We are a start-up with a pilot agreement from a chain of home-improvement stores, and need our first robots among shoppers this year. The product is a self-driving store guide with a lifting touch screen. It greets people, answers where an item is and leads them there. Between customers it photographs shelf labels on one side. Standing and seated shoppers use the same screen, so it must raise and lower itself. A display at the back shows offers to those who follow.

It works indoors among children, trolleys and other people's feet, and must notice obstacles ahead and behind. Staff need a stop button, and must be able to push a stopped robot clear. Our dock has two sprung blades, 40 mm apart, that press upward on contacts 17 mm above the floor.

| Need | Target or limit |
|---|---|
| Volume | 30 a year |
| Build cost | about 20,000 dollars each |
| Height | 1,700 mm at most |
| Width × length | 550 × 650 mm at most |
| Turn on the spot | within a 700 mm circle |
| Mass | 100 kg at most |
| Touch screen | 17 inch or more; 100 mm of travel or more, in 8 s at most |
| Rear display | 22 inch or more |
| Screen mounts | VESA 100 |
| Speed | 1 m/s or more |
| Stop from full speed, level floor | within 0.75 m |
| Floors | ramps of 1:12; thresholds of 13 mm with 1:2 bevels |
| Run time | 8 h |
| Push on the middle of either screen | 100 N, without falling over |
| Moving screen | no finger trap (ISO 13854: 25 mm) |

**Design reasoning**

**What the brief asks of the machine**

I budget 82 kg, or 804 N, with the centre of mass over the drive axle and about 420 mm up. A 100 N push on the raised screen, 1,040 mm up, asks 104 N m. A 1:12 ramp asks 804 / 12 = 67 N, and rolling about 16 N more.

**Turning, gripping and standing**

1. *Drive wheels in the middle, casters at the corners.* The robot turns about its own centre, and its bumpers sweep a circle of about 604 mm. Wheels in line with the front casters would put the rear bumper 193 + 286 = 479 mm from the turning centre, a 958 mm circle.

2. *The body stands on four rigid casters; the drives are sprung.* Sprung casters would let the scanners pitch. Each drive wheel trails on a 120 mm arm under a 2.4 N/mm spring. At the foot of a ramp the front casters stand 16 mm higher, so the floor falls 8 mm away under the drives; the arms allow 10. After 1 mm of rise an arm meets a hard buffer, so under a sideways push the robot stands on a drive wheel, its widest foot.

3. *Motors.* Each gives 0.32 N m × 20 × 80% = 5 N m. The ramp asks 83 N × 0.075 m / 2 = 3.1. At 150 rpm a 150 mm wheel runs at 1.18 m/s. The springs, squeezed by 53 mm, and the drives' own weight press the two wheels on the floor with 162 N each; at a friction of 0.6 they grip with 194 N. Squeezed by 37 mm they would leave 148, and at a threshold the front casters would then ask 166.

4. *Axles run in their own bearings.* With the whole weight on one wheel, the 17 mm axle sees 804 N × 40 mm = 32 N m, or 67 MPa, and the gearbox carries none of it. Three times that, for the collar's sharp shoulder, is 201, under the 250 or so that steel C45 bears in endless rotation.

5. *Lead batteries.* Two of 12 V and 50 Ah hold 1,200 Wh; 80% of that at 120 W lasts 8 h while they are new. Lithium would be lighter, but dearer, and 30 kg low in the base helps the robot to stand.

**Meeting legs and fingers**

6. *Scanners in a slot round the base, bumpers below it.* One scanner looks forward and one back. Near anything they see, the robot creeps at 0.1 m/s. The brakes give at least 4.8 N m a wheel, 128 N in all or 1.56 m/s², so once they grip it stops in 3 mm on a level floor. A bumper opens its switches after 3 mm and meets the floor plate after 20. That leaves relays and brakes 14 mm, or 140 ms, to act. At 0.2 m/s they would have 4 mm, or 20 ms: too little to spare a leg. The price is a slower robot in busy aisles. Down a 1:12 ramp the brakes need 0.1² / (2 × (128 − 67) / 82) = 7 mm, and the robot gains speed before they grip, so the bumper's stop must be tested there. Sheet guards close the wheels off from the slot. Above it a depth camera looks ahead but none behind, where an overhanging load goes unseen; one must be added.

7. *Two stop channels.* The stop button and bumpers open two relays, which cut the drives, lift and brake supply while the computers stay on. A release button lifts the brakes, so staff can push the robot.

**Raising the screen**

8. *A screw, not a belt.* A belt would drop the screen when power fails, unless it had a brake. A Tr12 × 3 screw has a lead angle of 5°, so friction above about 0.09 holds it; an acetal nut run dry on steel has about 0.2. At 500 rpm it lifts 25 mm/s. The moving 7.5 kg weighs 74 N, and the drive is rated at 150.

9. *Two slotted 40 × 40 extrusions as the mast.* Rails, plates and brackets clamp wherever they are needed, with no welding jig. The push gives each post 100 N × 664 mm / 2 = 33 N m, about 6 MPa.

10. *A slot longer than the stroke.* The screen's bracket passes through the body. At both ends of the stroke 26 mm stay free beyond it, and the screen housing hides the slot.

**A skin for thirty robots a year**

11. *Formed ABS, split left and right.* Injection moulds of this size cannot be repaid at 30 a year; forming tools can. Both screen brackets pass through the seam, so the halves come off sideways with the screens in place. A front and a rear half would each have to be threaded over a screen. Ribs and snap pegs close the seams.

**How the pieces are made**

- Body halves, upper band, bumpers: vacuum-formed ABS, trimmed on a router. They need draft and rounded edges.
- Hood, wheel covers, dock block: printed nylon, for shapes with bosses and undercuts.
- Floor plate: laser-cut 5 mm steel. Decks, bridges and back plate: laser-cut aluminium.
- Screen pans, guards, brackets: laser-cut and bent 5052, with an inside radius equal to the thickness.
- Swing arms, pivot and lift blocks: milled 6061.
- Round posts, axles, pins: turned. Square posts and mast: sawn, with tapped ends.
- Bezels and seam ribs: routed ABS.
- Bought: gearmotors, wheels, casters, rails, lead screw, batteries, displays, computers, scanners, cameras, drivers.

**Leads**

Motor leads leave near the arms' pivots, where they hardly move. Others rise through grommets in the corners of both decks. A hanging loop, tied at both ends, feeds the moving screen. The hood's leads have slack to lift it by 170 mm.

**Order of assembly**

1. Build both drives and bolt them to the floor plate.
2. Add posts, guards, dock contacts, caster bridges, bumpers and springs.
3. Press the battery deck with its scanners down on the drive springs, which takes about 200 N, and screw it on; then fit the upper band.
4. Lower in the batteries, their plug leads fitted on the bench. Their weight now holds the casters on a level floor: turn each bump stop down to touch, back it off three quarters of a turn (0.94 mm) and lock it.
5. Add mast, electronics, rails, lift and head sensors.
6. Fit the rear screen, the front screen and the hood.
7. Snap the body halves together, screw them on, and add the wheel covers.

For service the wheel covers and body halves come off first; the mast stays.

**Verdict on each target**

Four changes required before release are not in the model yet: a larger base, with arms that droop further, stronger gearmotors, larger batteries and a rear depth camera.

- Volume, 30 a year: met; no piece needs an injection mould or a casting tool.
- Cost: not costed; the parts list must be priced against 20,000 dollars before release. Formed covers, lead batteries and laser-cut plates serve it.
- Height: met, 1,524 mm.
- Width × length: met, 456 × 572 mm.
- Turning circle: met, about 604 mm.
- Mass: met as drawn, 82 kg budgeted, and perhaps 87 when built. Larger batteries add about 8, so the changed robot must be summed again against 100.
- Touch screen: met; 19.5 inch, 130 mm between the limit switches in 5.2 s.
- Rear display: met, 25 inch.
- Shelf labels: to be tested. Three cameras look out on the right, 800 to 1,150 mm up; the shelves they cover must be worked out.
- VESA 100: met on both brackets.
- Speed: met, 1.18 m/s.
- Stop: to be tested. Braking alone takes 1.18² / (2 × 1.56) = 0.45 m.
- Ramps: met for torque, grip and droop. Over a crest the robot rocks on its drive wheels and must creep.
- Thresholds: missed from a standstill. On the bevel the drive wheels come to carry the whole 804 N, so each needs 804 N / 2 × 0.075 m × sin 26.6° = 13.5 N m, against a peak of 10. Crossing with a run-up is to be tested. The front casters carry at most about 280 N up the same bevel and ask 280 / 2 + 16 = 156 N. With the front 13 mm up the springs are 7 mm longer, and the drive wheels still grip with 2 × (162 − 7 × 2.4) × 0.6 = 174 N; a heavier base will need that sum again. Before release, gearmotors for 150 rpm must peak above (13.5 + 0.6) × 100 / 82 = 17.2 N m, rolling and a full 100 kg included; their current and room have to be worked out. The dock contacts, 40 mm apart and 17 mm up as the dock asks, clear 13 mm by 4.
- Run time: missed once the batteries age. New ones give 8 h with nothing to spare; worn to 80% they give 6.4. It needs blocks of at least 960 / (0.8 × 0.8 × 24) = 63 Ah, and room for them. At about 4.3 A the dock needs over 9 h to recharge it.
- Push: to be tested; by the sum the robot stands a steady push. On the raised front screen the front casters can lift from 85 N m. The body then leans about 3° until the arms reach their stops, where it holds 124 against the 104 asked. The rear screen asks only 84.
- Finger trap: met. 26 mm beyond the bracket when the lift touches its buffers, and more at the limit switches; the gap behind the pan, 4 mm in the middle and wider toward the sides, runs along the travel and does not close.

Weak spots that must go: 100 N on the upper edge of the raised screen can tip the robot backward, at the top of the head even 124 / 1.524 = 81 N, and about 90 to 110 N at the head can tip it sideways. I kept the base narrow for busy aisles; before release it must grow wider and longer, within 550 × 650 mm and the 700 mm circle, until by sum and test 100 N at the head tips it no way. Casters further out need more droop at the foot of a ramp: at 240 mm from the axle, 240 / 12 / 2 = 10 mm, which is all the arms have.

design.py (build123d, millimetres) builds the pieces and their assembly, and ends with product, the parts list, where each made piece names the folder of its shop programs. Its other words: bodies: what moves as one, the first standing still; joins: how the copies of a body hold; joints: a tree, each at 0 in the pose drawn; stops: copies that meet at the end of a range; couples: gears, screws, belts and cables; rolls: how it runs on the floor; springs: their two ends; cables: drawn only; order: each copy with the way it comes from, and how far; show: about six seconds of the product at work; along: threaded on before the wire is fixed; yearly: how many are made in a year; spec: the ratings, loads, sizes and flows of such a product; drives: what moves each axis; unit: two parts of one bought reducer or screw. Part 1 of 4:

FILE: design.py
"""It faces -y; the drive axle lies over the origin."""
import functools
import math

from build123d import *


# ================================================================ sizes
# ---- white body
HEIGHT, HEM_Z, NECK_Z = 1524, 175, 1324
SHELL_WALL, SEAM, SEAM_DRAFT, SEAM_PAST = 2.6, 0.6, 3, 15
# height, half width, front, rear, fullness (2 an ellipse, 6 nearly square)
BODY_ROWS = [(150, 224, -264, 266, 3.7), (175, 219, -259, 259, 3.7), (240, 206, -244, 239, 3.7), (320, 194, -217, 206, 3.8), (400, 186, -180, 161, 4.1), (460, 180, -151, 122, 4.5),
             (515, 176, -134, 101, 4.8), (590, 171, -128, 98, 5.2), (800, 158, -127, 97, 5.5), (1000, 149, -126, 96, 5.8), (1185, 143, -125, 95, 6), (1350, 140, -125, 95, 6)]
VENT_D, VENT_PITCH, VENT_COLUMNS, VENT_X = 4, 14.5, 6, 53
SPEAKER_Z, SPEAKER_ROWS, FAN_Z, FAN_ROWS, FAN_PITCH = 1268, 6, 561, 7, 16
SEAT_D, SEAT_TAPER = 16, 58  # sunk screw seats in the flanks
# The front notch leaves a finger's room beyond the screen's bracket at both ends of the lift's stroke (ISO 13854).
NOTCH_W, NOTCH_R, NOTCHES = 140, 50, [(-142, 814, 1132), (112, 772, 908)]  # behind the screens: width, end radius, (y, from z, to z)
LENS_HOLE, SHELF_Y, SHELF_Z = 24, 42, (800, 975, 1150)  # shelf cameras in the right flank

# ---- seams: wherever a hand reaches one, each half has a rib glued along it. Pegs snap the two ribs together, and these rest on the mast deck, the baffles and a post
RIB_T, RIB_GLUE, RIB_SPAN, RIB_R, RIB_PLAY = 6, 0.05, 30, 4, 0.5
RIB_EDGES = {  # y and z of each rib's inner edge; the neck's rib serves at front and rear
    "front": [(-238, 186), (-226, 240), (-200, 320), (-174.5, 364), (-174.5, 381), (-153, 426), (-132, 462), (-112, 514), (-112, 531), (-108.5, 539), (-108.5, 583), (-112, 591), (-112, 826)],
    "rear": [(237, 186), (221, 240), (188, 320), (157.5, 364), (157.5, 381), (143.5, 411), (130, 428), (102, 460), (88, 497), (86, 514)],
    "neck": [(-108.5, 1110), (-108.5, 1218), (-112, 1226), (-112, 1239), (-108.5, 1247), (-108.5, 1290), (-112, 1298), (-112, 1312)]}
RIB_PEGS = {"front": [(-243, 205), (-203, 330), (-137, 470), (-120, 560), (-118, 655), (-118, 730), (-118, 805)], "rear": [(240, 205), (191, 330), (106, 470)], "neck": [(-115.5, z) for z in (1130, 1205, 1280)]}
PEG_HOLE, PEG_PLAY, PEG_NOSE, PEG_SLOT, PEG_BARB = 7, 0.1, (5, 5), (3, 2.5), (7.7, 4, 0.3)  # nose: diameter, length; slot: width, depth behind the seam; barb: diameter, width, ramp
SEAM_POST_Z = 1118

# ---- blue base
BASE_X, BASE_Y, BASE_R, NOSE_R, SIDE_R = 221, 261, 135, 500, 1500  # half width, half length; radii of corner, nose and side
BUMPER_X, BUMPER_Y, BUMPER_R = 227, 286, 120  # the bumpers stand proud of all above them, so that a wall or a leg meets them first
BASE, BUMPER = (BASE_X, BASE_Y, BASE_R), (BUMPER_X, BUMPER_Y, BUMPER_R)
BAND_WALL, BAND_DRAFT, BAND_EDGE = 3, 3, 6
BAND_Z, BAND_LEDGE, BAND_SCREWS = 142, 28, [(202, 0), (110, 232), (110, -232), (-202, 0), (-110, 232), (-110, -232)]
BUMPER_Z, BUMPER_TOP, BUMPER_LEDGE, BUMPER_END = 26, 104, 50, 125
HEM_STOP, HEM_STOP_Y, HEM_STOP_SCREWS = (30, 17, 6), 245, 16
BUMPER_MOUNTS, MOUNT_D, MOUNT_H = [(x * s, -y) for x, y in ((32, 250), (195, 148)) for s in (1, -1)], 15, 30
COVER_X, COVER_IN, COVER_R, COVER_Z, COVER_FOOT, COVER_EDGE, COVER_WALL = 228, 212, 103, 94, 32, 6, 3

# ---- head
HEAD_HALF, HEAD_SHOULDER, HEAD_BROW, HEAD_FULL, HOOD_WALL, HOOD_Z = 139, 88, 60, 5.6, 3, NECK_Z + 0.5
HEAD_FRONT, HEAD_REAR = BODY_ROWS[-1][2:4]
WINDOW_X, WINDOW_Z, WINDOW_W, WINDOW_H, PANE_T, PANE_LAP = 8, 1384, 156, 28, 2, 3
EYE_X, EYE_D = -93, 26
RECESS_W, RECESS_H, RECESS_FLARE, RECESS_Y, RECESS_WALL = 224, 52, 1.1, -113, 5
SIDE_WINDOW_Y, SIDE_WINDOW_Z, SIDE_WINDOW_W, SIDE_WINDOW_H = -12, 1379, 84, 24
HOOD_SCREWS = [(x, y) for x in (-118, 118) for y in (-70, 46)]
BUTTON_Y, BUTTON_Z, BUTTON_X = 96, 1400, 55
BUTTONS = {"Stop button": (0, 22.3, 46, 6), "Power switch": (-BUTTON_X, 16.2, 26, 10), "Release button": (BUTTON_X, 16.2, 26, 10)}  # x, hole, pad, panel
RELEASE_GUARD = (21, 5)  # a collar round the release button: bore, height
NECK_TAB, NECK_TAB_IN, HOOD_RIB = (40, 2.5, 8), 4.3, 140
MIC_Y, MIC_Z, MIC_D, MIC_SCREW_R, MIC_PORT_R, MIC_HIGH = -15, 1512, 70, 20, 30, 1.2

# ---- screens, in the pan's own frame: y up from the middle of the lit area, z out from the pan's back
PAN_T, PAN_DEEP, BEZEL_T, BEZEL_BEVEL, BEZEL_CORNER, DISPLAY_SEAT, VESA = 3, 42, 6, 2, 2, 25, 100
FRONT = dict(z=910, wide=325, top=278, bottom=-267, chin=34, lit=(239, 435), screws=[(x, y) for x in (-152.5, 152.5) for y in (254, -256)])
REAR = dict(z=840, wide=300, top=325, bottom=-325, chin=0, lit=(247, 585), screws=[(x, y) for x in (-140, 140) for y in (305, -305)])
CHIN_SLOTS = [(38, 21, 127, 8), (-46, 39, 29, 4)]  # x, distance up the chin, length, width
WEBCAM, WEBCAM_HOLE, WEBCAM_SPAN = (-93, 263), 15, 28
DISPLAY_RIM, EAR_X, EAR_OUT, CABLE_HOLE = 10, 100, 6, 30
SCREEN_PC, SCREEN_PC_Y, SCREEN_PC_HOLES = (150, 100, 20), -140, (130, 80)

# ---- chassis
FLOOR_Z, FLOOR_T, FLOOR_HORN, BUMPER_TRAVEL = 25, 5, 4, (8, 20)  # a bumper gives so far across and lengthwise, with under 120 N
FLOOR = (BUMPER_X - BAND_WALL - BUMPER_TRAVEL[0], BUMPER_Y - BAND_WALL - BUMPER_TRAVEL[1], BUMPER_R - BAND_WALL)  # the edge of the floor plate stops the bumpers
FLOOR_TOP = FLOOR_Z + FLOOR_T
DECK_Z, DECK_T, DECK_INSET = 166, 5, 8
DECK_TOP = DECK_Z + DECK_T
BAND_TOP = DECK_TOP + BAND_WALL
POST, POST_Y, DECK_POST_X, DECK_POST_Y, COVER_SCREW = 16, 86, 184, 90, 44
DECK_POSTS = [(x, y) for x in (DECK_POST_X, -DECK_POST_X) for y in (-DECK_POST_Y, DECK_POST_Y)]
SPACER_D, THREAD, SINK_D = 12, 13, 13.44  # ISO 10642 M6
WAY, WAY_D = (130, 104), 26
DECK_WAYS = [(x * WAY[0], y * WAY[1]) for x in (1, -1) for y in (-1, 1)]

# ---- drive
WHEEL_D, WHEEL_W, TRACK, WHEEL_BORE, TYRE_T = 150, 40, 380, 17, 12
AXLE_Z, WHEEL_OUT, WHEEL_WAY = WHEEL_D / 2, (TRACK + WHEEL_W) / 2, 144
BLOCK_X, BLOCK_HALF, BLOCK_LIP, LIP_D = (95, 160), 32, 4, 35  # the end of the swing arm that holds the bearings
WHEEL_BEARING = (17, 40, 12)  # 6203
GEARBOX_X, GEARBOX_HOLES, GEARBOX_BORE, GEARBOX_SEAT, SPIGOT, END_FLOAT = 31, 50, 14, (9.5, 5.5), 3, 0.3
MOTOR_X, MOTOR_D = (GEARBOX_X + BLOCK_X[0]) / 2, 57
MOTOR_STEPS = [(MOTOR_D + 3, 58), (MOTOR_D, 134), (MOTOR_D - 4, 162), (MOTOR_D - 11, 180)]  # flange, motor, brake and encoder: diameter, and end ahead of the axle
MOTOR_LEADS = {name: (MOTOR_X, -y, AXLE_Z + d / 2) for name, y, (d, _) in zip(("motor", "brake", "feedback"), (98, 148, 171), MOTOR_STEPS[1:])}  # near the arm's pivot, where they hardly move
BEARING_X = (BLOCK_X[0] + SPIGOT + END_FLOAT, BLOCK_X[1] - BLOCK_LIP - WHEEL_BEARING[2])
AXLE_X, AXLE_D, AXLE_THREAD, FIT, PRESS = (GEARBOX_X + 8, WHEEL_OUT - 1), 22, 14, 0.03, 0.01
KEY, KEY_LONG, KEY_DEEP, KEY_X = 5, 32, 3, (65, 186)  # DIN 6885 A
GUARD_X, GUARD_T, GUARD_Z, GUARD_SLOT, GUARD_SCREW = 165, 2, (FLOOR_TOP + 1, DECK_Z - 5), (32, 100), 28

# ---- suspension: the body stands on four rigid casters, and each drive trails on a sprung arm that lets its wheel fall by 10.
# After a rise of 1 the arm meets a hard buffer, so under a push from the side the robot stands on its drive wheel, which is its widest foot.
ARM_LONG, ARM_T, ARM_SWING, ARM_BLEND, FORK_EAR, FORK_DEEP, FORK_R = 120, 24, (-4.9, 0.45), 11, 8, 22, 6.5
ARM_W, ARM_X, ARM_DROP = BLOCK_X[1] - BLOCK_X[0], sum(BLOCK_X) / 2, BLOCK_HALF - ARM_T / 2
PIVOT_Z, PIVOT_D, BUSH_D, BUSH_FLANGE, FORK_PLAY = AXLE_Z - ARM_DROP, 10, 12, 1, 0.4
PIVOT_BLOCK_W, PIVOT_BLOCK_DEEP, PIVOT_FEET, PIVOT_DOWELS = ARM_W - 2 * (FORK_EAR + BUSH_FLANGE) - FORK_PLAY, 32, (26, 18), 34
DOWEL, DOWEL_LONG, DOWEL_PRESS, DOWEL_SLIP = 5, 12, 4.98, 5.05
CLIP_GROOVE, CLIP_D, CLIP_T, PIN_END = 8, 16, 1, 2.5  # DIN 6799
SPRING_X, SPRING_D, SPRING_WIRE, SPRING_COILS, SPRING_FREE, SPRING_SEAT = 120, 38, 2.8, 6, 118, 6  # 2.4 N/mm and 127 N; with its own weight a drive presses on the floor with 162 N
SPRING_Z = AXLE_Z + BLOCK_HALF - SPRING_SEAT
BUMP_D, BUMP_PILOT, BUMP_GAP, ARM_BUFFER = 25, (30, 6), 1, (25, 10, 6)  # buffer: diameter, height, stud
BUMP_SET, BUMP_SCREW, BUMP_GRIP = 2, (8, 30), 15  # a screw through the deck sets the gap, by so much each way

# ---- casters
CASTER_X, CASTER_Y, CASTER_H, CASTER_D, TRAIL, CASTER_PLATE, CASTER_HOLES, CASTER_WAY = 135, 193, 80, 60, 15, 60, 46, 100  # as far out as they can swivel inside a pressed bumper
BRIDGE_T, BRIDGE_SPACERS = 6, [(x * s, -y) for x, y in ((58, 222), (170, 132)) for s in (1, -1)]
BRIDGE_HALF = [(46, -226), (64, -248), (88, -248), (166, -224), (166, -154), (179, -141), (179, -123), (150, -123), (113, -160), (94, -160), (94, -188), (37, -188), (37, -176)]

# ---- sensors and contacts of the base
SCANNER_Y, SCANNER, SCANNER_H, SCANNER_HOLES = 218, 50, 60, 40
SCANNER_POSTS = [(-27, -186), (27, -186)]
# A cap nut under the bumper's ledge holds each switch 1 past closing, and lets it open once the bumper has moved by 3 in any direction.
SWITCHES, SWITCH_BODY, SWITCH_LONG, PLUNGER_D, CAP_NUT_H = [(78, -238), (-78, -238)], 24, 28, 4, 8
SWITCH_Z = BUMPER_TOP - BAND_WALL - CAP_NUT_H - SWITCH_LONG
DOCK_Y, DOCK, DOCK_SPAN, DOCK_SCREWS, CONTACT_D, CONTACT_WAY = 214, (92, 34, 8), 40, 78, 24, 28
CONTACT_Z, CONTACT_FACE, CONTACT_RAMP = 17, 14, 3.5  # the faces stand 8 under the floor plate, which is flush on the way to them, and 4 over a threshold of 13
CONTACT_HEAD, CONTACT_STUD, CONTACT_THREAD, WASHER_T, NUT_T = 5, 32, 18, 1.6, 5.2
DOCK_BOSS = FLOOR_TOP - CONTACT_Z - CONTACT_HEAD
LUG_T, LUG_LONG, BOOT_GRIP = 1.2, 20, 0.6

# ---- batteries
BATTERY, TERMINAL, TERMINAL_D, TERMINAL_H = (197, 165, 170), (75, 55), 16, 5  # each size within 2
BATTERY_Y, BATTERY_TOP = BATTERY[1] / 2, DECK_TOP + BATTERY[2]
CLAMP_X, CLAMP_W, CLAMP_T, CLAMP_ROD = 108, 30, 5, 200
STOP_W, STOP_LEG, STOP_PLAY = 11, 26, 2.5
STOP_SCREWS = [(x, BATTERY_Y + BATTERY[1] / 2 + STOP_PLAY + STOP_W / 2) for x in (-70, 70)]
PACK_SOCKET, PACK_X, PACK_Y, PACK_POLES, PACK_HOLES, PACK_SEAT = (48, 35, 16), -12, 134, 16, 19, 11  # SB50, one for each battery
DRIVER_X, DRIVER, DRIVER_HOLES = 160, (60, 110, 30), 100

# ---- mast
MAST_DECK_Z, MAST_DECK_T, UPPER_POST_X, UPPER_SEAT = 370, 6, 167, 25
MAST_Z = MAST_DECK_Z + MAST_DECK_T
UPPER_POSTS = [(x, y) for x in (UPPER_POST_X, -UPPER_POST_X) for y in (-POST_Y, POST_Y)]
MAST_DECK_HALF = [(15, -174), (95, -162), (177, -98), (177, 98), (104, 152), (15, 157)]  # its nose and tail back the ribs of the seams
LEAD_WAYS, LEAD_WAY_D = [(88, -PACK_Y - PACK_POLES / 2), (60, 32)], 20
MAST, MAST_X, MAST_SLOT, MAST_LIP, MAST_FLOOR, MAST_CORE, MAST_THREAD = 40, 90, 8.2, 4.3, 12.2, 6.8, 20  # 40 x 40, slot 8
MAST_FACE, MAST_SIDE = MAST / 2, MAST_X + MAST / 2
HEAD_PLATE_Z, HEAD_PLATE_T, HEAD_PLATE, HEAD_WAY, HEAD_WAY_D = 1362, 4, (256, 182, 40), (5, -42), 50
HEAD_DECK = HEAD_PLATE_Z + HEAD_PLATE_T
GUSSET_T, GUSSET_HALF, GUSSET_H, GUSSET_FOOT, GUSSET_FEET, GUSSET_Z = 3, 80, 130, 32, (22, 66), (44, 114)
TRAY_T, TRAY_Z, TRAY_H, TRAY_SCREWS, TIE_HALF = 3, 545, 200, 160, 108
BAFFLE_T, BAFFLE_Y, BAFFLE_H, BAFFLE_SCREWS, FAN, FAN_HOLES, FAN_WAY = 2, -108, 92, 60, 80, 71.5, 74
COVER_POSTS, COVER_POST_D, STUD, TOMMY_Z = [(720, 43), (1200, 24)], 14, 8, 6  # height, length
SEATS = [(UPPER_POST_X + POST / 2 + SHELL_WALL, y, MAST_DECK_Z - UPPER_SEAT) for y in (-POST_Y, POST_Y)] + [(MAST_SIDE + long + SHELL_WALL, 0, z) for z, long in COVER_POSTS]
BAR_T, BAR_SCREWS, CAMERA, CAMERA_HOLES = 3, (830, 1120), 29, 20

# ---- screen lift; rails and back plate are set to height and parallel with a gauge that stands on the mast deck, and the lift's blocks are tightened with the carriage beside each
LIFT_Z, LIFT_RANGE = FRONT["z"], (-5, 130)
RAIL_Z, RAIL_LONG, RAIL, RAIL_PITCH, RAIL_SEAT = 782, 400, 15, 60, 9.7  # HGR15
RAIL_HOLES = [20 + RAIL_PITCH * k for k in range(7)]
RUNNER, RUNNER_HOLES, RUNNER_Z = (34, 61, 28), 26, 85  # HGH15CA
CARRIAGE_Y, CARRIAGE_T, CARRIAGE = -MAST_FACE - RUNNER[2], 6, (220, 224)
HAT_T, HAT_DEEP, HAT_HALF, HAT_BRIM, HAT_H, HAT_SCREWS = 3, 78, 66, 102, 120, 80
BACK_T, BACK_Z, BACK_SCREWS = 6, (770, 1130), (1000, 1110)
BACK_FACE = MAST_FACE + BACK_T
SCREW_Y, SCREW_D, SCREW_LEAD, JOURNAL, SHAFT_D, SHAFT_FLAT = -8, 12, 3, 8, 6, 0.5  # Tr12 x 3
LIFT_BEARING, SCREW_WAY, NUT_PLAY = (8, 22, 7), 18, 0.4  # 608
LIFT_BLOCK_W, LIFT_BLOCK_SCREWS, SCREW_BLOCK_T, SCREW_BLOCK_NOSE, RETAINER_T, RETAINER_SCREWS = 50, 32, 16, 38, 4, 34
NUT_BLOCK_T, NUT_BLOCK_TAIL, NUT_D, NUT_FLANGE, NUT_FLANGE_T, NUT_HOLES = 20, 22, 22, 40, 6, 22
BUFFER_Y, BUFFER_D, BUFFER_H = -30, 12, 15
LOW_BLOCK_Z = LIFT_Z + LIFT_RANGE[0] - BUFFER_H - SCREW_BLOCK_T
TOP_BLOCK_Z = LIFT_Z + NUT_BLOCK_T + LIFT_RANGE[1] + BUFFER_H
MOTOR_BLOCK_Z, MOTOR_BLOCK_T, LIFT_MOTOR_D, LIFT_MOTOR_LONG, LIFT_MOTOR_HOLES, LIFT_PILOT = 816, 12, 36, 104, 20, 20
COUPLING_Z, COUPLING_D, COUPLING_LONG = 832, 20, 28
LOOP_LANES = {"right sound": -52, "rear video": -30, "network": 26, "supply": 40, "left sound": 54}
LOOP_T, LOOP_DEEP, LOOP_HALF, LOOP_H, LOOP_Z, TIE_SPAN = 2, 35, 74, 24, 736, 9
ANGLE_W, ANGLE_DEEP, ANGLE_STEPS, ANGLE_SCREWS, ANGLE_TIE, ANGLE_SPAN = 40, 47, (-14, -34, -60), (24, -23), -49, 25
BUNDLE_X, BUNDLE_TIES, BUNDLE_SPAN, BUNDLE_FRONT, BUNDLE_REAR = 61, (1010, 1100), 12, 10.5, 13.5
LIMITS = [(17, LIFT_Z - 2), (17, LIFT_Z + NUT_BLOCK_T + LIFT_RANGE[1] - 2)]

# ---- electrics
COMPUTER, COMPUTER_Y, COMPUTER_HOLES = (117, 112, 50), -95, 95
FUSE_AT, FUSE, FUSE_HOLES = (88, -88), (24, 70, 22), 60
CONVERTER, CONVERTER_HOLES, CONVERTER_Z = (124, 98, 36), (104, 50), 10
BOARD_T = 1.6
POWER_BOARD, POWER_Y, POWER_LIFT = (200, 100), 96, 8
POWER_HOLES = [(x, y) for x in (-94, 0, 94) for y in (-44, 44)]
POWER_PLUGS = {"battery": (81, -28), "dock": (92, 26), "left driver": (-24, 24), "right driver": (-24, 9), "converter": (57, -32), "controller": (-48, -6), "signals": (-78, -6),
               "power switch": (70, -26), "stop button": (-88, 12), "release button": (-50, -18), "left enable": (-40, 20), "right enable": (-40, 12), "left brake": (-76, -33), "right brake": (-87, -33),
               "front right bumper": (-76, 12), "rear right bumper": (-68, 12), "front left bumper": (-60, 12), "rear left bumper": (-52, 12),
               "computer": (39, -32), "front screen": (1, -32), "rear display": (-11, -32), "left fan": (-40, -32), "right fan": (-48, -32), "front scanner": (-56, -32), "rear scanner": (-64, -32)}
CONTROL_BOARD, CONTROL_LIFT = (130, 90), 7
CONTROL_HOLES = [(x, y) for x in (-60, 60) for y in (-40, 40)]
CONTROL_PLUGS = {"supply": (42, -33), "signals": (-42, 5), "computer": (26, 1), "left driver": (-44, -33), "right driver": (-28, -33), "lift motor": (40, 33), "lower limit": (-26, 33), "upper limit": (-42, 33)}
DEPTH_CAMERA, DEPTH_Y, DEPTH_Z, DEPTH_HOLES, DEPTH_TILT = (165, 35, 36), -75, 17, 100, 25  # it looks down, and sees all from head height to the floor 0.8 m ahead of the bumper
PERCH_W, PERCH_T, PERCH_Y, PERCH_SCREW = 16, 2, (-12, 20, 40), 32  # its brackets: front end, leg and rear end
SIDE_CAMERA, SIDE_X, SIDE_HOLES = (90, 25, 26), 116, 45
EYE_Y, RADIO, RADIO_Y, RADIO_HOLES = -86, (80, 44, 22), 14, 60

PITCH = {2.5: 0.45, 3: 0.5, 4: 0.7, 5: 0.8, 6: 1, 8: 1.25}
CLEAR = {3: 3.4, 4: 4.5, 5: 5.5, 6: 6.6, 8: 9}
CLINCH_HOLE, STANDOFF_HOLE = 5.4, 4.2
EDGE_BREAK = 0.3  # on the cut edges of floor plate and screen pans, which a hand meets
UP, DOWN, RIGHT, LEFT, BACK, FORE = (0, 0, 1), (0, 0, -1), (1, 0, 0), (-1, 0, 0), (0, 1, 0), (0, -1, 0)
LOW, HIGH = (Align.CENTER, Align.CENTER, Align.MIN), (Align.CENTER, Align.CENTER, Align.MAX)


def row(names, xs, y, z, way):
    return {name: ((x, y, z), way) for name, x in zip(names, xs)}


# unit: {socket: (its place on the unit, the way it opens)}
SOCKET_DEEP, SCALER = 4, ((-70, 70), (70, 170), (-14, 0))
SOCKETS = {
    "Main computer": {**row(("shelf 1", "shelf 2", "shelf 3", "screen", "head", "depth"), (-42, -30, -18, 12, 28, 42), COMPUTER[1] / 2, 38, BACK),
                      **row(("rear scanner", "controller", "supply"), (-42, -6, 24), COMPUTER[1] / 2, 16, BACK), "front scanner": ((-COMPUTER[0] / 2, -15, 24), LEFT)},
    "Screen computer": row(("camera", "touch", "right sound", "rear video", "network", "supply", "left sound", "front video"), (-66, -52, -34, -17, 0, 17, 34, 56), SCREEN_PC[1] / 2, 10, BACK),
    **dict.fromkeys(("Front display", "Rear display"), row(("video", "supply"), (25, -25), SCALER[1][0], -7, FORE)),
    "Main fuse": {"in": ((0, 6 - FUSE_HOLES / 2, 15), FORE), "out": ((0, FUSE_HOLES / 2 - 6, 15), BACK)},
    "Converter": {"terminals": ((42, -CONVERTER[1] / 2, CONVERTER[2] / 2), FORE)},
    "Wheel driver": {name: ((0, 15 * k, DRIVER[2] + 10), UP) for k, name in enumerate(("motor", "feedback", "supply", "CAN", "enable"), -2)},
    "Battery socket": {f"{end} {pole}": ((s * PACK_SOCKET[0] / 2, y, -PACK_SOCKET[2] / 2), (s, 0, 0)) for end, s in (("battery", -1), ("harness", 1)) for pole, y in (("plus", -PACK_POLES / 2), ("minus", PACK_POLES / 2))},
    "Stop button": {"plug": ((0, 0, -46), DOWN)}, **dict.fromkeys(("Power switch", "Release button"), {"plug": ((0, 0, -34), DOWN)}),
    "Radio": {"up": ((12, -RADIO[1] / 2, 11), FORE), "left": ((RADIO[0] / 2, 10, 11), RIGHT), "right": ((-RADIO[0] / 2, 10, 11), LEFT), "face": ((-RADIO[0] / 2, -10, 11), LEFT),
              "microphones": ((14, 0, RADIO[2]), UP)},
    "Depth camera": {"plug": ((16, DEPTH_CAMERA[1] / 2, 18), BACK)}, "Side camera": {"plug": ((0, SIDE_CAMERA[1] / 2, 13), BACK)},
    "Face camera": {"plug": ((0, 10, 18), BACK)}, "Shelf camera": {"plug": ((0, CAMERA / 2, 14), BACK)},
}
LEADS = {  # units that come with their leads on
    "Laser scanner": row(("supply", "network"), (11.5, 17.5), -SCANNER / 2, 15, FORE), "Fan": {"lead": ((-28, FAN / 2, 12), BACK)}, "Speaker": {"lead": ((0, 0, 36), UP)},
    "Limit switch": {"lead": ((0, 0, 40), UP)}, "Bumper switch": {"lead": ((0, 0, 0), DOWN)},
}


# ================================================================ features
def facing(point, way):
    """The place at a point, with its z along a way."""
    return Location(Plane(point, x_dir=(0, 1, 0) if abs(way[0]) > 0.9 else (1, 0, 0), z_dir=way))


def grid(wide, high, x=0.0, y=0.0):
    """The corners of a rectangle, or its two ends if one size is nought."""
    return [(x + u, y + v) for u in sorted({-wide / 2, wide / 2}) for v in sorted({-high / 2, high / 2})]


def lifted(spots, z):
    return [(x, y, z) for x, y in spots]


def turned(spots):
    """The same spots at the other end of the robot."""
    return [(-x, -y) for x, y in spots]


def ring(radius, count, x=0.0, y=0.0, start=90):
    return [(x + radius * math.cos(a), y + radius * math.sin(a)) for a in (math.radians(start + 360 * k / count) for k in range(count))]


def boss(d, long, way, points, mode=Mode.ADD):
    with Locations(*[facing(p, way) for p in points]):
        Cylinder(d / 2, long, align=LOW, mode=mode)


def bore(d, deep, way, points):
    boss(d, deep, way, points, Mode.SUBTRACT)


def tap(d, deep, way, points):
    """Blind threads, drilled three pitches deeper."""
    bore(d, deep, way, points)
    bore(round(d - PITCH[d] + 0.01, 1), deep + 3 * PITCH[d], way, points)


def brick(xs, ys, zs, mode=Mode.ADD):
    with Locations(tuple(sum(span) / 2 for span in (xs, ys, zs))):
        Box(*(abs(b - a) for a, b in (xs, ys, zs)), mode=mode)


def sockets(unit):
    """Keyed sockets in a bought unit."""
    mouth = Face(Wire.make_polygon([(-5, -2), (-3.5, -4), (3.5, -4), (5, -2), (5, 4), (-5, 4)]))
    for at, way in SOCKETS.get(unit, {}).values():
        extrude(facing(at, way) * mouth, SOCKET_DEEP, dir=-Vector(way), mode=Mode.SUBTRACT)


def punch(d, spots):
    with Locations(*spots):
        Circle(d / 2, mode=Mode.SUBTRACT)


def strip(points, t, plane):
    """The section of a bent sheet: one face runs through the points, the other lies t to its left, and bends have an inside radius of t."""
    ways = [(Vector(b) - Vector(a)).normalized() for a, b in zip(points, points[1:])]
    lefts = [Vector(-w.Y, w.X) for w in ways]
    other = [Vector(p) + (a + b) * (t / (1 + a.dot(b))) for p, a, b in zip(points, lefts[:1] + lefts, lefts + lefts[-1:])]
    with BuildSketch(mode=Mode.PRIVATE) as section:
        Polygon(*[(p.X, p.Y) for p in other[::-1]], *points, align=None)
        for p, q, a, b in zip(points[1:], other[1:], ways, ways[1:]):
            for corner, radius in zip((p, q), (2 * t, t) if a.cross(b).Z > 0 else (t, 2 * t)):
                fillet(section.vertices().sort_by_distance(corner)[0], radius)
    face = section.face()
    return plane * (face if face.normal_at().Z > 0 else -face)


def turning(profile, axis=Axis.Z):
    """A solid of revolution from (radius, place along the axis) corners."""
    with BuildPart(mode=Mode.PRIVATE) as body:
        with BuildSketch(Plane.XZ):
            Polygon(*(profile if axis == Axis.Z else [(a, r) for r, a in profile]), align=None)
        revolve(axis=axis)
    return body.part


# ================================================================ covers
def row_at(rows, z):
    """The row at a height, on curves that pass through the given rows and never overshoot them."""
    rates = [[(v - u) / (b[0] - a[0]) for u, v in zip(a, b)] for a, b in zip(rows, rows[1:])]
    slopes = [rates[0], *([2 * p * q / (p + q) if p * q > 0 else 0 for p, q in zip(a, b)] for a, b in zip(rates, rates[1:])), rates[-1]]
    k = min(max(sum(r[0] <= z for r in rows) - 1, 0), len(rows) - 2)
    h = rows[k + 1][0] - rows[k][0]
    t = (z - rows[k][0]) / h
    return [(1 + 2 * t) * (1 - t) ** 2 * a + t * (1 - t) ** 2 * h * p + t * t * (3 - 2 * t) * b + t * t * (t - 1) * h * q for a, b, p, q in zip(rows[k], rows[k + 1], slopes[k], slopes[k + 1])]


def flank(z, half, front, rear, n, draft=0.0, past=0.0, count=20):
    """Evenly spaced points on the +x half of a section, from front to rear, and the two end tangents. It runs past the seam, and leans in from there by the draft."""
    middle, deep, lean = (front + rear) / 2, (rear - front) / 2, math.tan(math.radians(draft))
    fine = []
    for k in range(1201):
        s, c = abs(math.sin(k * math.pi / 1200)), math.cos(k * math.pi / 1200)
        r = (s ** n + abs(c) ** n) ** (-1 / n)
        x = (half + past) * r * s - past
        fine.append((x, middle - (deep - lean * x) * r * c))
    run = [0.0]
    for a, b in zip(fine, fine[1:]):
        run.append(run[-1] + math.dist(a, b))
    points, i = [], 0
    for k in range(count + 1):
        s = run[-1] * k / count
        while i < len(run) - 2 and run[i + 1] < s:
            i += 1
        t = (s - run[i]) / (run[i + 1] - run[i])
        points.append(Vector(*(u + (v - u) * t for u, v in zip(fine[i], fine[i + 1])), z))
    return points, [Vector(way, lean).normalized() * (run[-1] / count) for way in (1, -1)]


def curve(points, ways):
    return Edge.make_spline(points, ways, parameters=list(range(len(points))), scale=False)


def body_section(z, wall=0.0):
    """Half of the body's section at a height, or the one that lies a wall's thickness inside it."""
    (here, ways), (above, _) = (flank(*row_at(BODY_ROWS, h), SEAM_DRAFT, SEAM_PAST) for h in (z, z + 1))
    outline, points = curve(here, ways), []
    for k, (p, q) in enumerate(zip(here, above)):
        out = outline.tangent_at(k / (len(here) - 1)).cross(Vector(0, 0, 1))
        points.append(p - out * wall * math.hypot(1, (q - p).dot(out)))
    return Wire([curve(points, ways), Edge.make_line(points[-1], points[0])])


@functools.cache
def body_half(wall, z0, z1, count=36):
    return Solid.make_loft([body_section(z0 + (z1 - z0) * k / count, wall) for k in range(count + 1)])


def seat_cones(grow):
    """The sunk seats of the body's screws, or what lies within a wall's thickness of them."""
    taper, deep = math.tan(math.radians(SEAT_TAPER)), 20
    r = SEAT_D / 2 + grow * math.tan(math.radians(45 - SEAT_TAPER / 2))
    cones = []
    for x, y, z in SEATS:
        with BuildPart(Plane.YZ.offset(x - grow), mode=Mode.PRIVATE) as cone:
            with Locations((y, z)):
                Cone(r, r + taper * deep, deep, align=LOW)
            fillet(cone.faces().sort_by(Axis.X)[0].edges(), 2 + grow)
        cones.append(cone.part.solid())
    return cones


def vent_spots():
    xs = [VENT_X + VENT_PITCH * (i - (VENT_COLUMNS - 1) / 2) for i in range(VENT_COLUMNS)]
    zs = [z + pitch * (k - (rows - 1) / 2) for z, rows, pitch in ((SPEAKER_Z, SPEAKER_ROWS, VENT_PITCH), (FAN_Z, FAN_ROWS, FAN_PITCH)) for k in range(rows)]
    return [(x, z) for z in zs for x in xs]


@functools.cache
def make_left_shell():
    """The +x half of the white body: one vacuum-formed skin with sunk seats, hole fields and notches for the screen brackets."""
    low, high = BODY_ROWS[0][0], BODY_ROWS[-1][0]
    outside, room = body_half(0, low, high), body_half(SHELL_WALL, low, high).cut(*seat_cones(SHELL_WALL))
    cones = seat_cones(0)
    with BuildPart() as shell:
        add(outside)
        split(bisect_by=Plane.YZ.offset(SEAM / 2), keep=Keep.TOP)
        split(bisect_by=Plane.XY.offset(HEM_Z), keep=Keep.TOP)
        split(bisect_by=Plane.XY.offset(NECK_Z), keep=Keep.BOTTOM)
        add(room, mode=Mode.SUBTRACT)
        add(cones, mode=Mode.SUBTRACT)
        with Locations(*[(x, -127, z) for x, z in vent_spots()]):
            Cylinder(VENT_D / 2, 36, rotation=(90, 0, 40), mode=Mode.SUBTRACT)
        with BuildSketch(Plane.YZ):
            for y, z0, z1 in NOTCHES:
                with Locations((y, (z0 + z1) / 2)):
                    SlotOverall(z1 - z0, 2 * NOTCH_R, rotation=90)
        extrude(amount=NOTCH_W / 2, mode=Mode.SUBTRACT)
        bore(CLEAR[4], 2 * SHELL_WALL, LEFT, SEATS)
    return shell.part


@functools.cache
def make_right_shell():
    left = make_left_shell()
    with BuildPart() as shell:
        add(left)
        bore(LENS_HOLE, 60, RIGHT, [(MAST_SIDE + 10, SHELF_Y, z) for z in SHELF_Z])
        mirror(about=Plane.YZ, mode=Mode.REPLACE)
    return shell.part


def seam_rib(name):
    """It lies on the seam's plane. Its outer edge follows the inside of the shell in arcs."""
    edge, room = RIB_EDGES[name], body_half(SHELL_WALL, BODY_ROWS[0][0], BODY_ROWS[-1][0])
    (y, low), (_, high) = edge[0], edge[-1]
    end, steps = math.copysign(1, y), 2 * math.ceil((high - low) / RIB_SPAN)
    heights = [low + (high - low) * k / steps for k in range(steps + 1)]
    wall = [(end * (max(end * p.Y for p, _ in room.find_intersection_points(Axis((RIB_T, 0, z), BACK))) - RIB_GLUE), z) for z in heights]
    with BuildPart() as rib:
        with BuildSketch(Plane.YZ) as side:
            with BuildLine():
                Polyline(wall[0], *edge, wall[-1])
                for a, b, c in zip(wall[::2], wall[1::2], wall[2::2]):
                    if abs(a[0] + c[0] - 2 * b[0]) > RIB_GLUE:
                        ThreePointArc(a, b, c)
                    else:
                        Line(a, c)
            make_face()
            fillet(side.vertices().filter_by(lambda v: any(math.dist((v.X, v.Y), corner) < 0.01 for corner in edge)), RIB_R)
            punch(PEG_HOLE, RIB_PEGS[name])
        extrude(amount=RIB_T, dir=RIGHT)
    return rib.part


@functools.cache
def make_front_seam_rib():
    return seam_rib("front")


@functools.cache
def make_rear_seam_rib():
    return seam_rib("rear")


@functools.cache
def make_neck_seam_rib():
    return seam_rib("neck")


PEG_R, PEG_CREST = (PEG_HOLE - PEG_PLAY) / 2, RIB_T + PEG_BARB[2]
PEG_TIP = PEG_CREST + PEG_NOSE[1]


@functools.cache
def make_seam_peg():
    """Its origin lies in the seam, and its solid tail is glued flush into the left rib. Two barbs catch behind the right one: it goes in with 11 N, and lets go at about 55."""
    (slot, deep), (barb, wide, _) = PEG_SLOT, PEG_BARB
    blank = turning([(0, -RIB_T), (PEG_R - 0.3, -RIB_T), (PEG_R, 0.3 - RIB_T), (PEG_R, RIB_T), (barb / 2, PEG_CREST), (PEG_NOSE[0] / 2, PEG_TIP), (0, PEG_TIP)])
    with BuildPart() as peg:
        add(blank)
        brick((-barb, barb), (-slot / 2, slot / 2), (-deep, PEG_TIP), Mode.SUBTRACT)
        for s in (1, -1):
            brick(sorted((s * wide / 2, s * barb)), (-barb, barb), (RIB_T, PEG_TIP), Mode.SUBTRACT)
    return peg.part


def base_outline(inset, z=0.0, plan=BASE):
    """The base in plan, so far inside its outline: a nose, a corner and a side arc in each quarter."""
    (wide, long, corner), nose, side = plan, NOSE_R, SIDE_R
    a, b = Vector(0, long - nose), Vector(wide - side, 0)
    span, way = (b - a).length, (b - a).normalized()
    along = ((nose - corner) ** 2 - (side - corner) ** 2 + span ** 2) / (2 * span)
    c = a + way * along + Vector(way.Y, -way.X) * math.sqrt((nose - corner) ** 2 - along ** 2)
    p, q = (c + (c - centre).normalized() * (corner - inset) for centre in (a, b))
    m = c + (p + q - c * 2).normalized() * (corner - inset)
    half = [(q.X, -q.Y), (wide - inset, 0), (q.X, q.Y), (m.X, m.Y), (p.X, p.Y), (0, long - inset), (-p.X, p.Y), (-m.X, m.Y)]
    points = lifted(half + turned(half) + half[:1], z)
    return Face(Wire([Edge.make_three_point_arc(*points[k:k + 3]) for k in range(0, 16, 2)]))


def band_body(inset, bottom, top, wall=0.0, below=0.0, plan=BASE):
    """A drafted tray on the base's outline, or the room inside it; it runs on below its rim."""
    slope = math.radians(BAND_DRAFT)
    outline = base_outline(inset + wall / math.cos(slope) - below * math.tan(slope), bottom - below, plan)
    with BuildPart(mode=Mode.PRIVATE) as tray:
        extrude(outline, top - wall - bottom + below, taper=BAND_DRAFT)
        fillet(tray.faces().sort_by(Axis.Z)[-1].edges(), BAND_EDGE - wall)
    return tray.part


HEM_SCREWS = grid(HEM_STOP_SCREWS, 2 * HEM_STOP_Y)


@functools.cache
def make_upper_band():
    outside, room, opening = band_body(0, BAND_Z, BAND_TOP), band_body(0, BAND_Z, BAND_TOP, BAND_WALL, 1), base_outline(BAND_LEDGE, BAND_Z)
    with BuildPart() as band:
        add(outside)
        add(room, mode=Mode.SUBTRACT)
        extrude(opening, BAND_TOP, dir=UP, mode=Mode.SUBTRACT)
        bore(CLEAR[4], BAND_WALL, DOWN, lifted(BAND_SCREWS + HEM_SCREWS, BAND_TOP))
    return band.part


@functools.cache
def make_bumper():
    """The lower band of one end. It floats on four rubber mounts, opens its switches after 3, and meets the floor plate after 20.
    The scanners slow the robot to 0.1 m/s near anything, which on a level floor leaves relays and brakes 140 ms to act."""
    outside, room = band_body(0, BUMPER_Z, BUMPER_TOP, plan=BUMPER), band_body(0, BUMPER_Z, BUMPER_TOP, BAND_WALL, 1, BUMPER)
    opening = base_outline(BUMPER_LEDGE, BUMPER_Z, BUMPER)
    with BuildPart() as band:
        add(outside)
        add(room, mode=Mode.SUBTRACT)
        extrude(opening, BUMPER_TOP, dir=UP, mode=Mode.SUBTRACT)
        split(bisect_by=Plane.XZ.offset(BUMPER_END), keep=Keep.TOP)
        bore(CLEAR[4], BAND_WALL, DOWN, lifted(BUMPER_MOUNTS + SWITCHES, BUMPER_TOP))
    return band.part


COVER_SCREWS = [(y, z) for y in (-DECK_POST_Y, DECK_POST_Y) for z in (FLOOR_TOP + COVER_SCREW, DECK_Z - COVER_SCREW)]
COVER_SEAT = DECK_POST_X + POST / 2 + 5


@functools.cache
def make_wheel_cover():
    """An arch over the drive wheel, scribed to the upper band and the body."""
    band, body = band_body(-0.6, BAND_Z, HEM_Z + 8, below=0.6), body_half(-0.8, HEM_Z - 3, HEM_Z + 45, 6)
    with BuildPart() as cover:
        for wall, mode in ((0, Mode.ADD), (COVER_WALL, Mode.SUBTRACT)):
            with BuildPart(mode=mode) as dish:
                with BuildSketch(Plane.YZ.offset(COVER_IN)) as arch:
                    with BuildLine():
                        r, foot = COVER_R - wall, COVER_FOOT + wall
                        Polyline((r, COVER_Z), (r, foot), (-r, foot), (-r, COVER_Z))
                        ThreePointArc((-r, COVER_Z), (0, COVER_Z + r), (r, COVER_Z))
                    make_face()
                    fillet(arch.vertices().group_by(Axis.Y)[0], 2 * COVER_EDGE - wall)
                extrude(amount=COVER_X - COVER_IN - wall, dir=RIGHT)
                fillet(dish.faces().sort_by(Axis.X)[-1].edges(), COVER_EDGE - wall)
        with BuildPart(mode=Mode.SUBTRACT):
            add(band)
            split(bisect_by=Plane.XY.offset(HEM_Z - 1), keep=Keep.BOTTOM)
        add(body, mode=Mode.SUBTRACT)
        boss(13, COVER_X - 2 - DECK_POST_X - POST / 2, LEFT, [(COVER_X - 2, y, z) for y, z in COVER_SCREWS])
        bore(8.5, COVER_X - COVER_SEAT, LEFT, [(COVER_X, y, z) for y, z in COVER_SCREWS])
        bore(CLEAR[4], 6, LEFT, [(COVER_SEAT, y, z) for y, z in COVER_SCREWS])
    return cover.part


def head_body(wall, past=0.0):
    """The head, or the room in it: upright walls that round over into shoulders at the sides and a brow at front and rear."""
    upright, turn = HEIGHT - HEAD_SHOULDER, [math.radians(a) for a in range(0, 85, 12)]
    rows = [(HOOD_Z - past + (upright - HOOD_Z + past) * k / 6, 0) for k in range(6)] + [(upright + (HEAD_SHOULDER - wall) * math.sin(a) / math.sin(turn[-1]), 1 - math.cos(a)) for a in turn]
    sections = []
    for z, drawn_in in rows:
        side, end = (wall + (radius - wall) * drawn_in for radius in (HEAD_SHOULDER, HEAD_BROW))
        points, _ = flank(z, HEAD_HALF - side, HEAD_FRONT + end, HEAD_REAR - end, HEAD_FULL - 1.5 * drawn_in, SEAM_DRAFT, count=14)
        for k, near in ((0, 1), (-1, -2)):  # no ridge on the middle line
            points[k] = Vector(0, (2 * points[k].Y + points[near].Y) / 3, z)
        loop = points + [Vector(-p.X, p.Y, z) for p in points[-2:0:-1]]
        loop = loop[14:] + loop[:14]
        sections.append(Wire([Edge.make_spline(loop, periodic=True, parameters=list(range(len(loop) + 1)))]))
    return Solid.make_loft(sections)


def recess(wall):
    """The shallow dish round the head's window, or what lies within a wall's thickness of it."""
    with BuildPart(mode=Mode.PRIVATE) as dish:
        for out in (0, 14):
            with BuildSketch(Plane.XZ.offset(-RECESS_Y - wall + out)):
                with Locations((0, WINDOW_Z)):
                    grow = out * RECESS_FLARE + wall * 0.4
                    RectangleRounded(RECESS_W + 2 * grow, RECESS_H + 2 * grow, 20 + grow)
        loft(ruled=True)
    return dish.part


MIC_SCREWS, MIC_PORTS = ring(MIC_SCREW_R, 3, y=MIC_Y), ring(MIC_PORT_R, 4, y=MIC_Y, start=45)


@functools.cache
def make_head_hood():
    outside, room, dish, backing = head_body(0), head_body(HOOD_WALL, 2), recess(0), recess(RECESS_WALL)
    with BuildPart() as hood:
        add(outside)
        with BuildPart(mode=Mode.SUBTRACT):
            add(room)
            add(backing, mode=Mode.SUBTRACT)
            for s in (1, -1):
                brick((s * (HEAD_HALF - 5.5), s * HEAD_HALF), (SIDE_WINDOW_Y - 50, SIDE_WINDOW_Y + 50), (SIDE_WINDOW_Z - 17, SIDE_WINDOW_Z + 17), Mode.SUBTRACT)
            for x, y in HOOD_SCREWS:
                with Locations((x + math.copysign(9, x), y, HEAD_DECK)):
                    Box(30, 12, 12, align=LOW, mode=Mode.SUBTRACT)
            bore(8, 12, UP, lifted(MIC_SCREWS, MIC_Z) + lifted(MIC_PORTS, MIC_Z + MIC_HIGH + 0.3))  # screw bosses and sound tubes
            brick((-HOOD_RIB / 2, HOOD_RIB / 2), ((HEAD_FRONT + HEAD_REAR + HEAD_PLATE[1]) / 2 + 0.6, HEAD_REAR), (HEAD_PLATE_Z - 1, HEAD_DECK + 1), Mode.SUBTRACT)  # leads a blow on the stop button into the head plate
        for wall, s in ((HEAD_FRONT, 1), (HEAD_REAR, -1)):  # tabs behind the neck's seams
            across, face = (-NECK_TAB[0] / 2, NECK_TAB[0] / 2), wall + s * NECK_TAB_IN
            brick(across, (wall + s * (HOOD_WALL - 0.5), face + s * NECK_TAB[1]), (HOOD_Z + 0.5, HOOD_Z + NECK_TAB[2]))
            brick(across, (face, face + s * NECK_TAB[1]), (NECK_Z - NECK_TAB[2], HOOD_Z + 1))
        add(dish, mode=Mode.SUBTRACT)
        for x, _, pad, panel in BUTTONS.values():
            boss(pad, panel, FORE, [(x, BUTTON_Y, BUTTON_Z)])
        x, _, pad, _ = BUTTONS["Release button"]
        boss(pad, RELEASE_GUARD[1], BACK, [(x, BUTTON_Y, BUTTON_Z)])
        bore(*RELEASE_GUARD, BACK, [(x, BUTTON_Y, BUTTON_Z)])
        windows = [(Plane((WINDOW_X, RECESS_Y, WINDOW_Z), RIGHT, BACK), WINDOW_W, WINDOW_H)]
        windows += [(Plane((s * (HEAD_HALF - 0.4), SIDE_WINDOW_Y, SIDE_WINDOW_Z), BACK, (-s, 0, 0)), SIDE_WINDOW_W, SIDE_WINDOW_H) for s in (1, -1)]
        for plane, wide, high in windows:
            for grow, deep in ((0.6, PANE_T), (-2 * PANE_LAP, 9)):
                with BuildSketch(plane.offset(-1)):
                    SlotOverall(wide + grow, high + grow)
                extrude(amount=deep + 1, mode=Mode.SUBTRACT)
        bore(EYE_D, 12, BACK, [(EYE_X, RECESS_Y - 2, WINDOW_Z)])
        for x, hole, _, _ in BUTTONS.values():
            bore(hole, 12, FORE, [(x, BUTTON_Y, BUTTON_Z)])
        bore(5, 9.5, UP, lifted(HOOD_SCREWS, HEAD_DECK))  # heat-set inserts M4
        bore(2.3, 9.5, UP, lifted(MIC_SCREWS, MIC_Z))
        bore(4, HEIGHT - MIC_Z + 1, UP, lifted(MIC_PORTS, MIC_Z))
    return hood.part


def pane(wide, high):
    with BuildPart() as part:
        with BuildSketch():
            SlotOverall(wide, high)
        extrude(amount=PANE_T)
    return part.part


@functools.cache
def make_head_window():
    return pane(WINDOW_W, WINDOW_H)


@functools.cache
def make_side_window():
    return pane(SIDE_WINDOW_W, SIDE_WINDOW_H)


# ================================================================ screens
def ears(screen):
    return grid(2 * EAR_X, screen["lit"][1] + 2 * (DISPLAY_RIM + EAR_OUT))


def chin_foot(screen):
    """Where the pan's lower wall, which leans back by the chin's angle, meets its back."""
    return screen["bottom"] - PAN_DEEP * math.tan(math.radians(screen["chin"]))


WEBCAM_SCREWS = grid(WEBCAM_SPAN, 0, *WEBCAM)
SCREEN_PC_SCREWS = grid(*SCREEN_PC_HOLES, 0, SCREEN_PC_Y)

def screen_pan(screen, standoffs, screws=(), slots=()):
    """A box folded from one sheet. The side walls close over the ends of the upper and lower ones."""
    half, top, foot, bend = screen["wide"] / 2, screen["top"], chin_foot(screen), 2 * PAN_T
    chin = math.radians(screen["chin"])
    up_chin, setback = Vector(0, math.sin(chin), math.cos(chin)), bend * math.tan(math.pi / 4 + chin / 2)
    chin_long = PAN_DEEP / math.cos(chin)
    lengthwise = strip([(screen["bottom"], PAN_DEEP), (foot, 0), (top, 0), (top, PAN_DEEP)], PAN_T, Plane.YZ)
    crosswise = strip([(-half, PAN_DEEP), (-half, 0), (half, 0), (half, PAN_DEEP)], PAN_T, Plane.XZ.offset(bend - top))
    chin_face = Plane((0, foot, 0), RIGHT, Vector(RIGHT).cross(up_chin))
    wall = half - PAN_T - 0.4
    with BuildPart() as pan:
        extrude(lengthwise, half - bend, both=True)
        extrude(crosswise, top - bend - foot - setback, dir=FORE)
        brick((-wall, wall), (top - PAN_T, top), (bend, PAN_DEEP))
        with BuildSketch(chin_face):
            with Locations((0, (setback + chin_long) / 2)):
                Rectangle(2 * wall, chin_long - setback)
        extrude(amount=-PAN_T)
        with BuildSketch(Plane.YZ.offset(half - PAN_T), Plane.YZ.offset(-half)):
            Polygon((foot + bend * math.tan(chin), bend), (top, bend), (top, PAN_DEEP), (screen["bottom"], PAN_DEEP), align=None)
        extrude(amount=PAN_T)
        for x, up, long, wide in slots:
            with BuildSketch(chin_face):
                with Locations((x, up)):
                    SlotOverall(long, wide)
            extrude(amount=-PAN_T, mode=Mode.SUBTRACT)
        for d, spots in ((CABLE_HOLE, [(0, 0)]), (CLEAR[4], grid(VESA, VESA)), (STANDOFF_HOLE, standoffs), (CLEAR[3], [*screen["screws"], *screws])):  # VESA 100
            bore(d, PAN_T, UP, lifted(spots, 0))
    return pan.part


@functools.cache
def make_front_pan():
    return screen_pan(FRONT, ears(FRONT) + WEBCAM_SCREWS, SCREEN_PC_SCREWS, CHIN_SLOTS)


@functools.cache
def make_rear_pan():
    return screen_pan(REAR, ears(REAR))


def bezel(screen, lenses=()):
    with BuildPart() as frame:
        with BuildSketch():
            with Locations((0, (screen["top"] + screen["bottom"]) / 2)):
                RectangleRounded(screen["wide"], screen["top"] - screen["bottom"], BEZEL_CORNER)
            RectangleRounded(*screen["lit"], 3.5, mode=Mode.SUBTRACT)
        extrude(amount=BEZEL_T)
        chamfer(frame.faces().sort_by(Axis.Z)[-1].inner_wires()[0].edges(), BEZEL_BEVEL)
        bore(CLEAR[3], BEZEL_T, UP, lifted(screen["screws"], 0))
        if lenses:
            bore(WEBCAM_HOLE, BEZEL_T, UP, lifted(lenses, 0))
    return frame.part


@functools.cache
def make_front_bezel():
    return bezel(FRONT, [WEBCAM])


@functools.cache
def make_rear_bezel():
    return bezel(REAR)


def display(screen):
    """An open-frame panel with four ears."""
    wide, high = (size + 2 * DISPLAY_RIM for size in screen["lit"])
    with BuildPart() as panel:
        Box(wide, high, PAN_DEEP - DISPLAY_SEAT - 0.5, align=LOW)
        with BuildSketch():
            with Locations(*ears(screen)):
                RectangleRounded(20, 2 * EAR_OUT + 0.2, 2)
            with Locations(*grid(2 * EAR_X, high)):
                Rectangle(20, EAR_OUT)
            punch(CLEAR[3], ears(screen))
        extrude(amount=1.5)
        brick(*SCALER)
        sockets("Front display")
    return panel.part


@functools.cache
def make_front_display():
    return display(FRONT)


@functools.cache
def make_rear_display():
    return display(REAR)


# ================================================================ chassis
BUMPER_POSTS, SPACERS, SCANNER_STAYS, SWITCH_SPOTS = (spots + turned(spots) for spots in (BUMPER_MOUNTS, BRIDGE_SPACERS, SCANNER_POSTS, SWITCHES))
PIVOT_SCREWS, PIVOT_PINS = ([spot for x in (ARM_X, -ARM_X) for spot in grid(*size, x, -ARM_LONG)] for size in (PIVOT_FEET, (PIVOT_DOWELS, 0)))
FLOOR_POSTS = DECK_POSTS + SPACERS + BUMPER_POSTS
SPRING_SPOTS = [(SPRING_X, 0), (-SPRING_X, 0)]
CLAMP_RODS = grid(2 * CLAMP_X, 2 * BATTERY_Y)
DRIVER_SCREWS = grid(2 * DRIVER_X, DRIVER_HOLES)
SCANNER_SCREWS = grid(SCANNER_HOLES, 2 * SCANNER_Y)
CLAMP_TOP = BATTERY_TOP + CLAMP_T


@functools.cache
def make_floor_plate():
    outline, casters = base_outline(0, plan=FLOOR), grid(2 * CASTER_X, 2 * CASTER_Y)
    with BuildPart() as plate:
        with BuildSketch():
            add(outline)
            punch(CASTER_WAY, casters)  # each caster's way opens into the corner
            offset(amount=-FLOOR_HORN)
            offset(amount=FLOOR_HORN)  # rounds the horns beside it
            with Locations(*grid(2 * (GUARD_X + 41), 0)):
                RectangleRounded(80, WHEEL_WAY, 6, mode=Mode.SUBTRACT)
            punch(CONTACT_WAY, grid(DOCK_SPAN, 0, 0, DOCK_Y))
            punch(CLEAR[6], PIVOT_SCREWS + FLOOR_POSTS)
            punch(4, grid(DOCK_SCREWS, 0, 0, DOCK_Y))
            punch(DOWEL_SLIP, PIVOT_PINS)
        extrude(amount=FLOOR_T)
        with Locations(*FLOOR_POSTS):  # no head stands in the way of the dock's blades
            Cone(SINK_D / 2, CLEAR[6] / 2, (SINK_D - CLEAR[6]) / 2, align=LOW, mode=Mode.SUBTRACT)
    return plate.part


@functools.cache
def make_battery_deck():
    outline = base_outline(DECK_INSET)
    with BuildPart() as deck:
        with BuildSketch():
            add(outline)
            punch(WAY_D, DECK_WAYS)
            with Locations(*grid(0, 2 * BATTERY_Y)):
                RectangleRounded(130, 100, 15, mode=Mode.SUBTRACT)
            punch(CLEAR[6], DECK_POSTS + UPPER_POSTS + SCANNER_STAYS + CLAMP_RODS)
            punch(BUMP_SCREW[0], SPRING_SPOTS)
            punch(4, BAND_SCREWS + HEM_SCREWS + DRIVER_SCREWS + STOP_SCREWS + turned(STOP_SCREWS))
            punch(CLEAR[3], SCANNER_SCREWS)
        extrude(amount=DECK_T)
    return deck.part


@functools.cache
def make_hem_stop():
    """Backs a seam of the body at its hem."""
    with BuildPart() as stop:
        with BuildSketch():
            RectangleRounded(*HEM_STOP[:2], 4)
            punch(CLEAR[4], grid(HEM_STOP_SCREWS, 0))
        extrude(amount=HEM_STOP[2])
    return stop.part


def square_post(long, seat, cross=0):
    with BuildPart() as post:
        Box(POST, POST, long, align=LOW)
        tap(6, THREAD, UP, [(0, 0, 0)])
        tap(6, THREAD, DOWN, [(0, 0, long)])
        bore(4, POST, LEFT, [(POST / 2, 0, z) for z in (seat, long - seat)])
        if cross:
            bore(4, POST, FORE, [(0, POST / 2, z) for z in (cross, long - cross)])
    return post.part


@functools.cache
def make_deck_post():
    return square_post(DECK_Z - FLOOR_TOP, COVER_SCREW, GUARD_SCREW)


@functools.cache
def make_upper_post():
    return square_post(MAST_DECK_Z - DECK_TOP, UPPER_SEAT)


def spacer(d, long, lower, upper, deep=THREAD):
    """A turned pillar with a thread in its lower end, its upper end or both."""
    with BuildPart() as post:
        Cylinder(d / 2, long, align=LOW)
        chamfer(post.edges().filter_by(GeomType.CIRCLE), 0.5)
        for size, way, z in ((lower, UP, 0), (upper, DOWN, long)):
            if size:
                tap(size, min(deep, 2.5 * size), way, [(0, 0, z)])
    return post.part


@functools.cache
def make_bridge_spacer():
    return spacer(SPACER_D, CASTER_H - FLOOR_TOP, 6, 6)


@functools.cache
def make_scanner_post():
    return spacer(SPACER_D, DECK_Z - CASTER_H - BRIDGE_T, 6, 6)


@functools.cache
def make_bumper_post():
    return spacer(SPACER_D, BUMPER_TOP - BAND_WALL - MOUNT_H - FLOOR_TOP, 6, 4)


@functools.cache
def make_seam_post():
    """Stands on the back plate, and backs the ribs at the rear of the neck."""
    return spacer(SPACER_D, HEAD_FRONT + HEAD_REAR - RIB_EDGES["neck"][0][0] - RIB_PLAY - BACK_FACE, 6, 0)


BUMP_Z = SPRING_Z + BUMP_GAP + ARM_BUFFER[1]
BUMP_LONG = DECK_Z - BUMP_SET - BUMP_Z
BUMP_TAPS = [(ARM_BUFFER[2], 2 * ARM_BUFFER[2] + 2), (BUMP_SCREW[0], BUMP_GRIP + 2)]  # below and above: size, depth


def bump_stop_profile():
    r, pilot, shoulder = BUMP_D / 2, BUMP_PILOT[0] / 2, BUMP_LONG - BUMP_PILOT[1]
    return [(r - 0.5, 0), (r, 0.5), (r, shoulder - pilot + r), (pilot, shoulder), (pilot, BUMP_LONG - 0.5), (pilot - 0.5, BUMP_LONG)]


@functools.cache
def make_bump_stop():
    """Centres a drive's spring under the deck, and carries the buffer that ends the arm's rise. With the robot on a level floor its screw is turned down until the buffer touches, backed off by three quarters of a turn, and locked."""
    blank = turning([(0, 0), *bump_stop_profile(), (0, BUMP_LONG)])
    with BuildPart() as stop:
        add(blank)
        tap(*BUMP_TAPS[0], UP, [(0, 0, 0)])
        tap(*BUMP_TAPS[1], DOWN, [(0, 0, BUMP_LONG)])
    return stop.part


@functools.cache
def make_bezel_post():
    return spacer(8, PAN_DEEP - PAN_T, 3, 3)


def cover_post(long):
    with BuildPart() as post:
        Cylinder(COVER_POST_D / 2, long, align=LOW)
        chamfer(post.edges().filter_by(GeomType.CIRCLE), 0.5)
        Cylinder(3.8 / 2, 2, align=HIGH)  # thread relief
        with Locations((0, 0, -2)):
            Cylinder(5 / 2, STUD - 2, align=HIGH)
        chamfer(post.edges().filter_by(GeomType.CIRCLE).sort_by(Axis.Z)[0], 0.6)
        tap(4, 10, DOWN, [(0, 0, long)])
        bore(CLEAR[3], COVER_POST_D, LEFT, [(COVER_POST_D / 2, 0, TOMMY_Z)])  # for the bar that tightens it
    return post.part


@functools.cache
def make_long_cover_post():
    return cover_post(COVER_POSTS[0][1])


@functools.cache
def make_short_cover_post():
    return cover_post(COVER_POSTS[1][1])


# ================================================================ drive; the axle's axis is x
GEARBOX_SCREWS = grid(GEARBOX_HOLES, GEARBOX_HOLES)
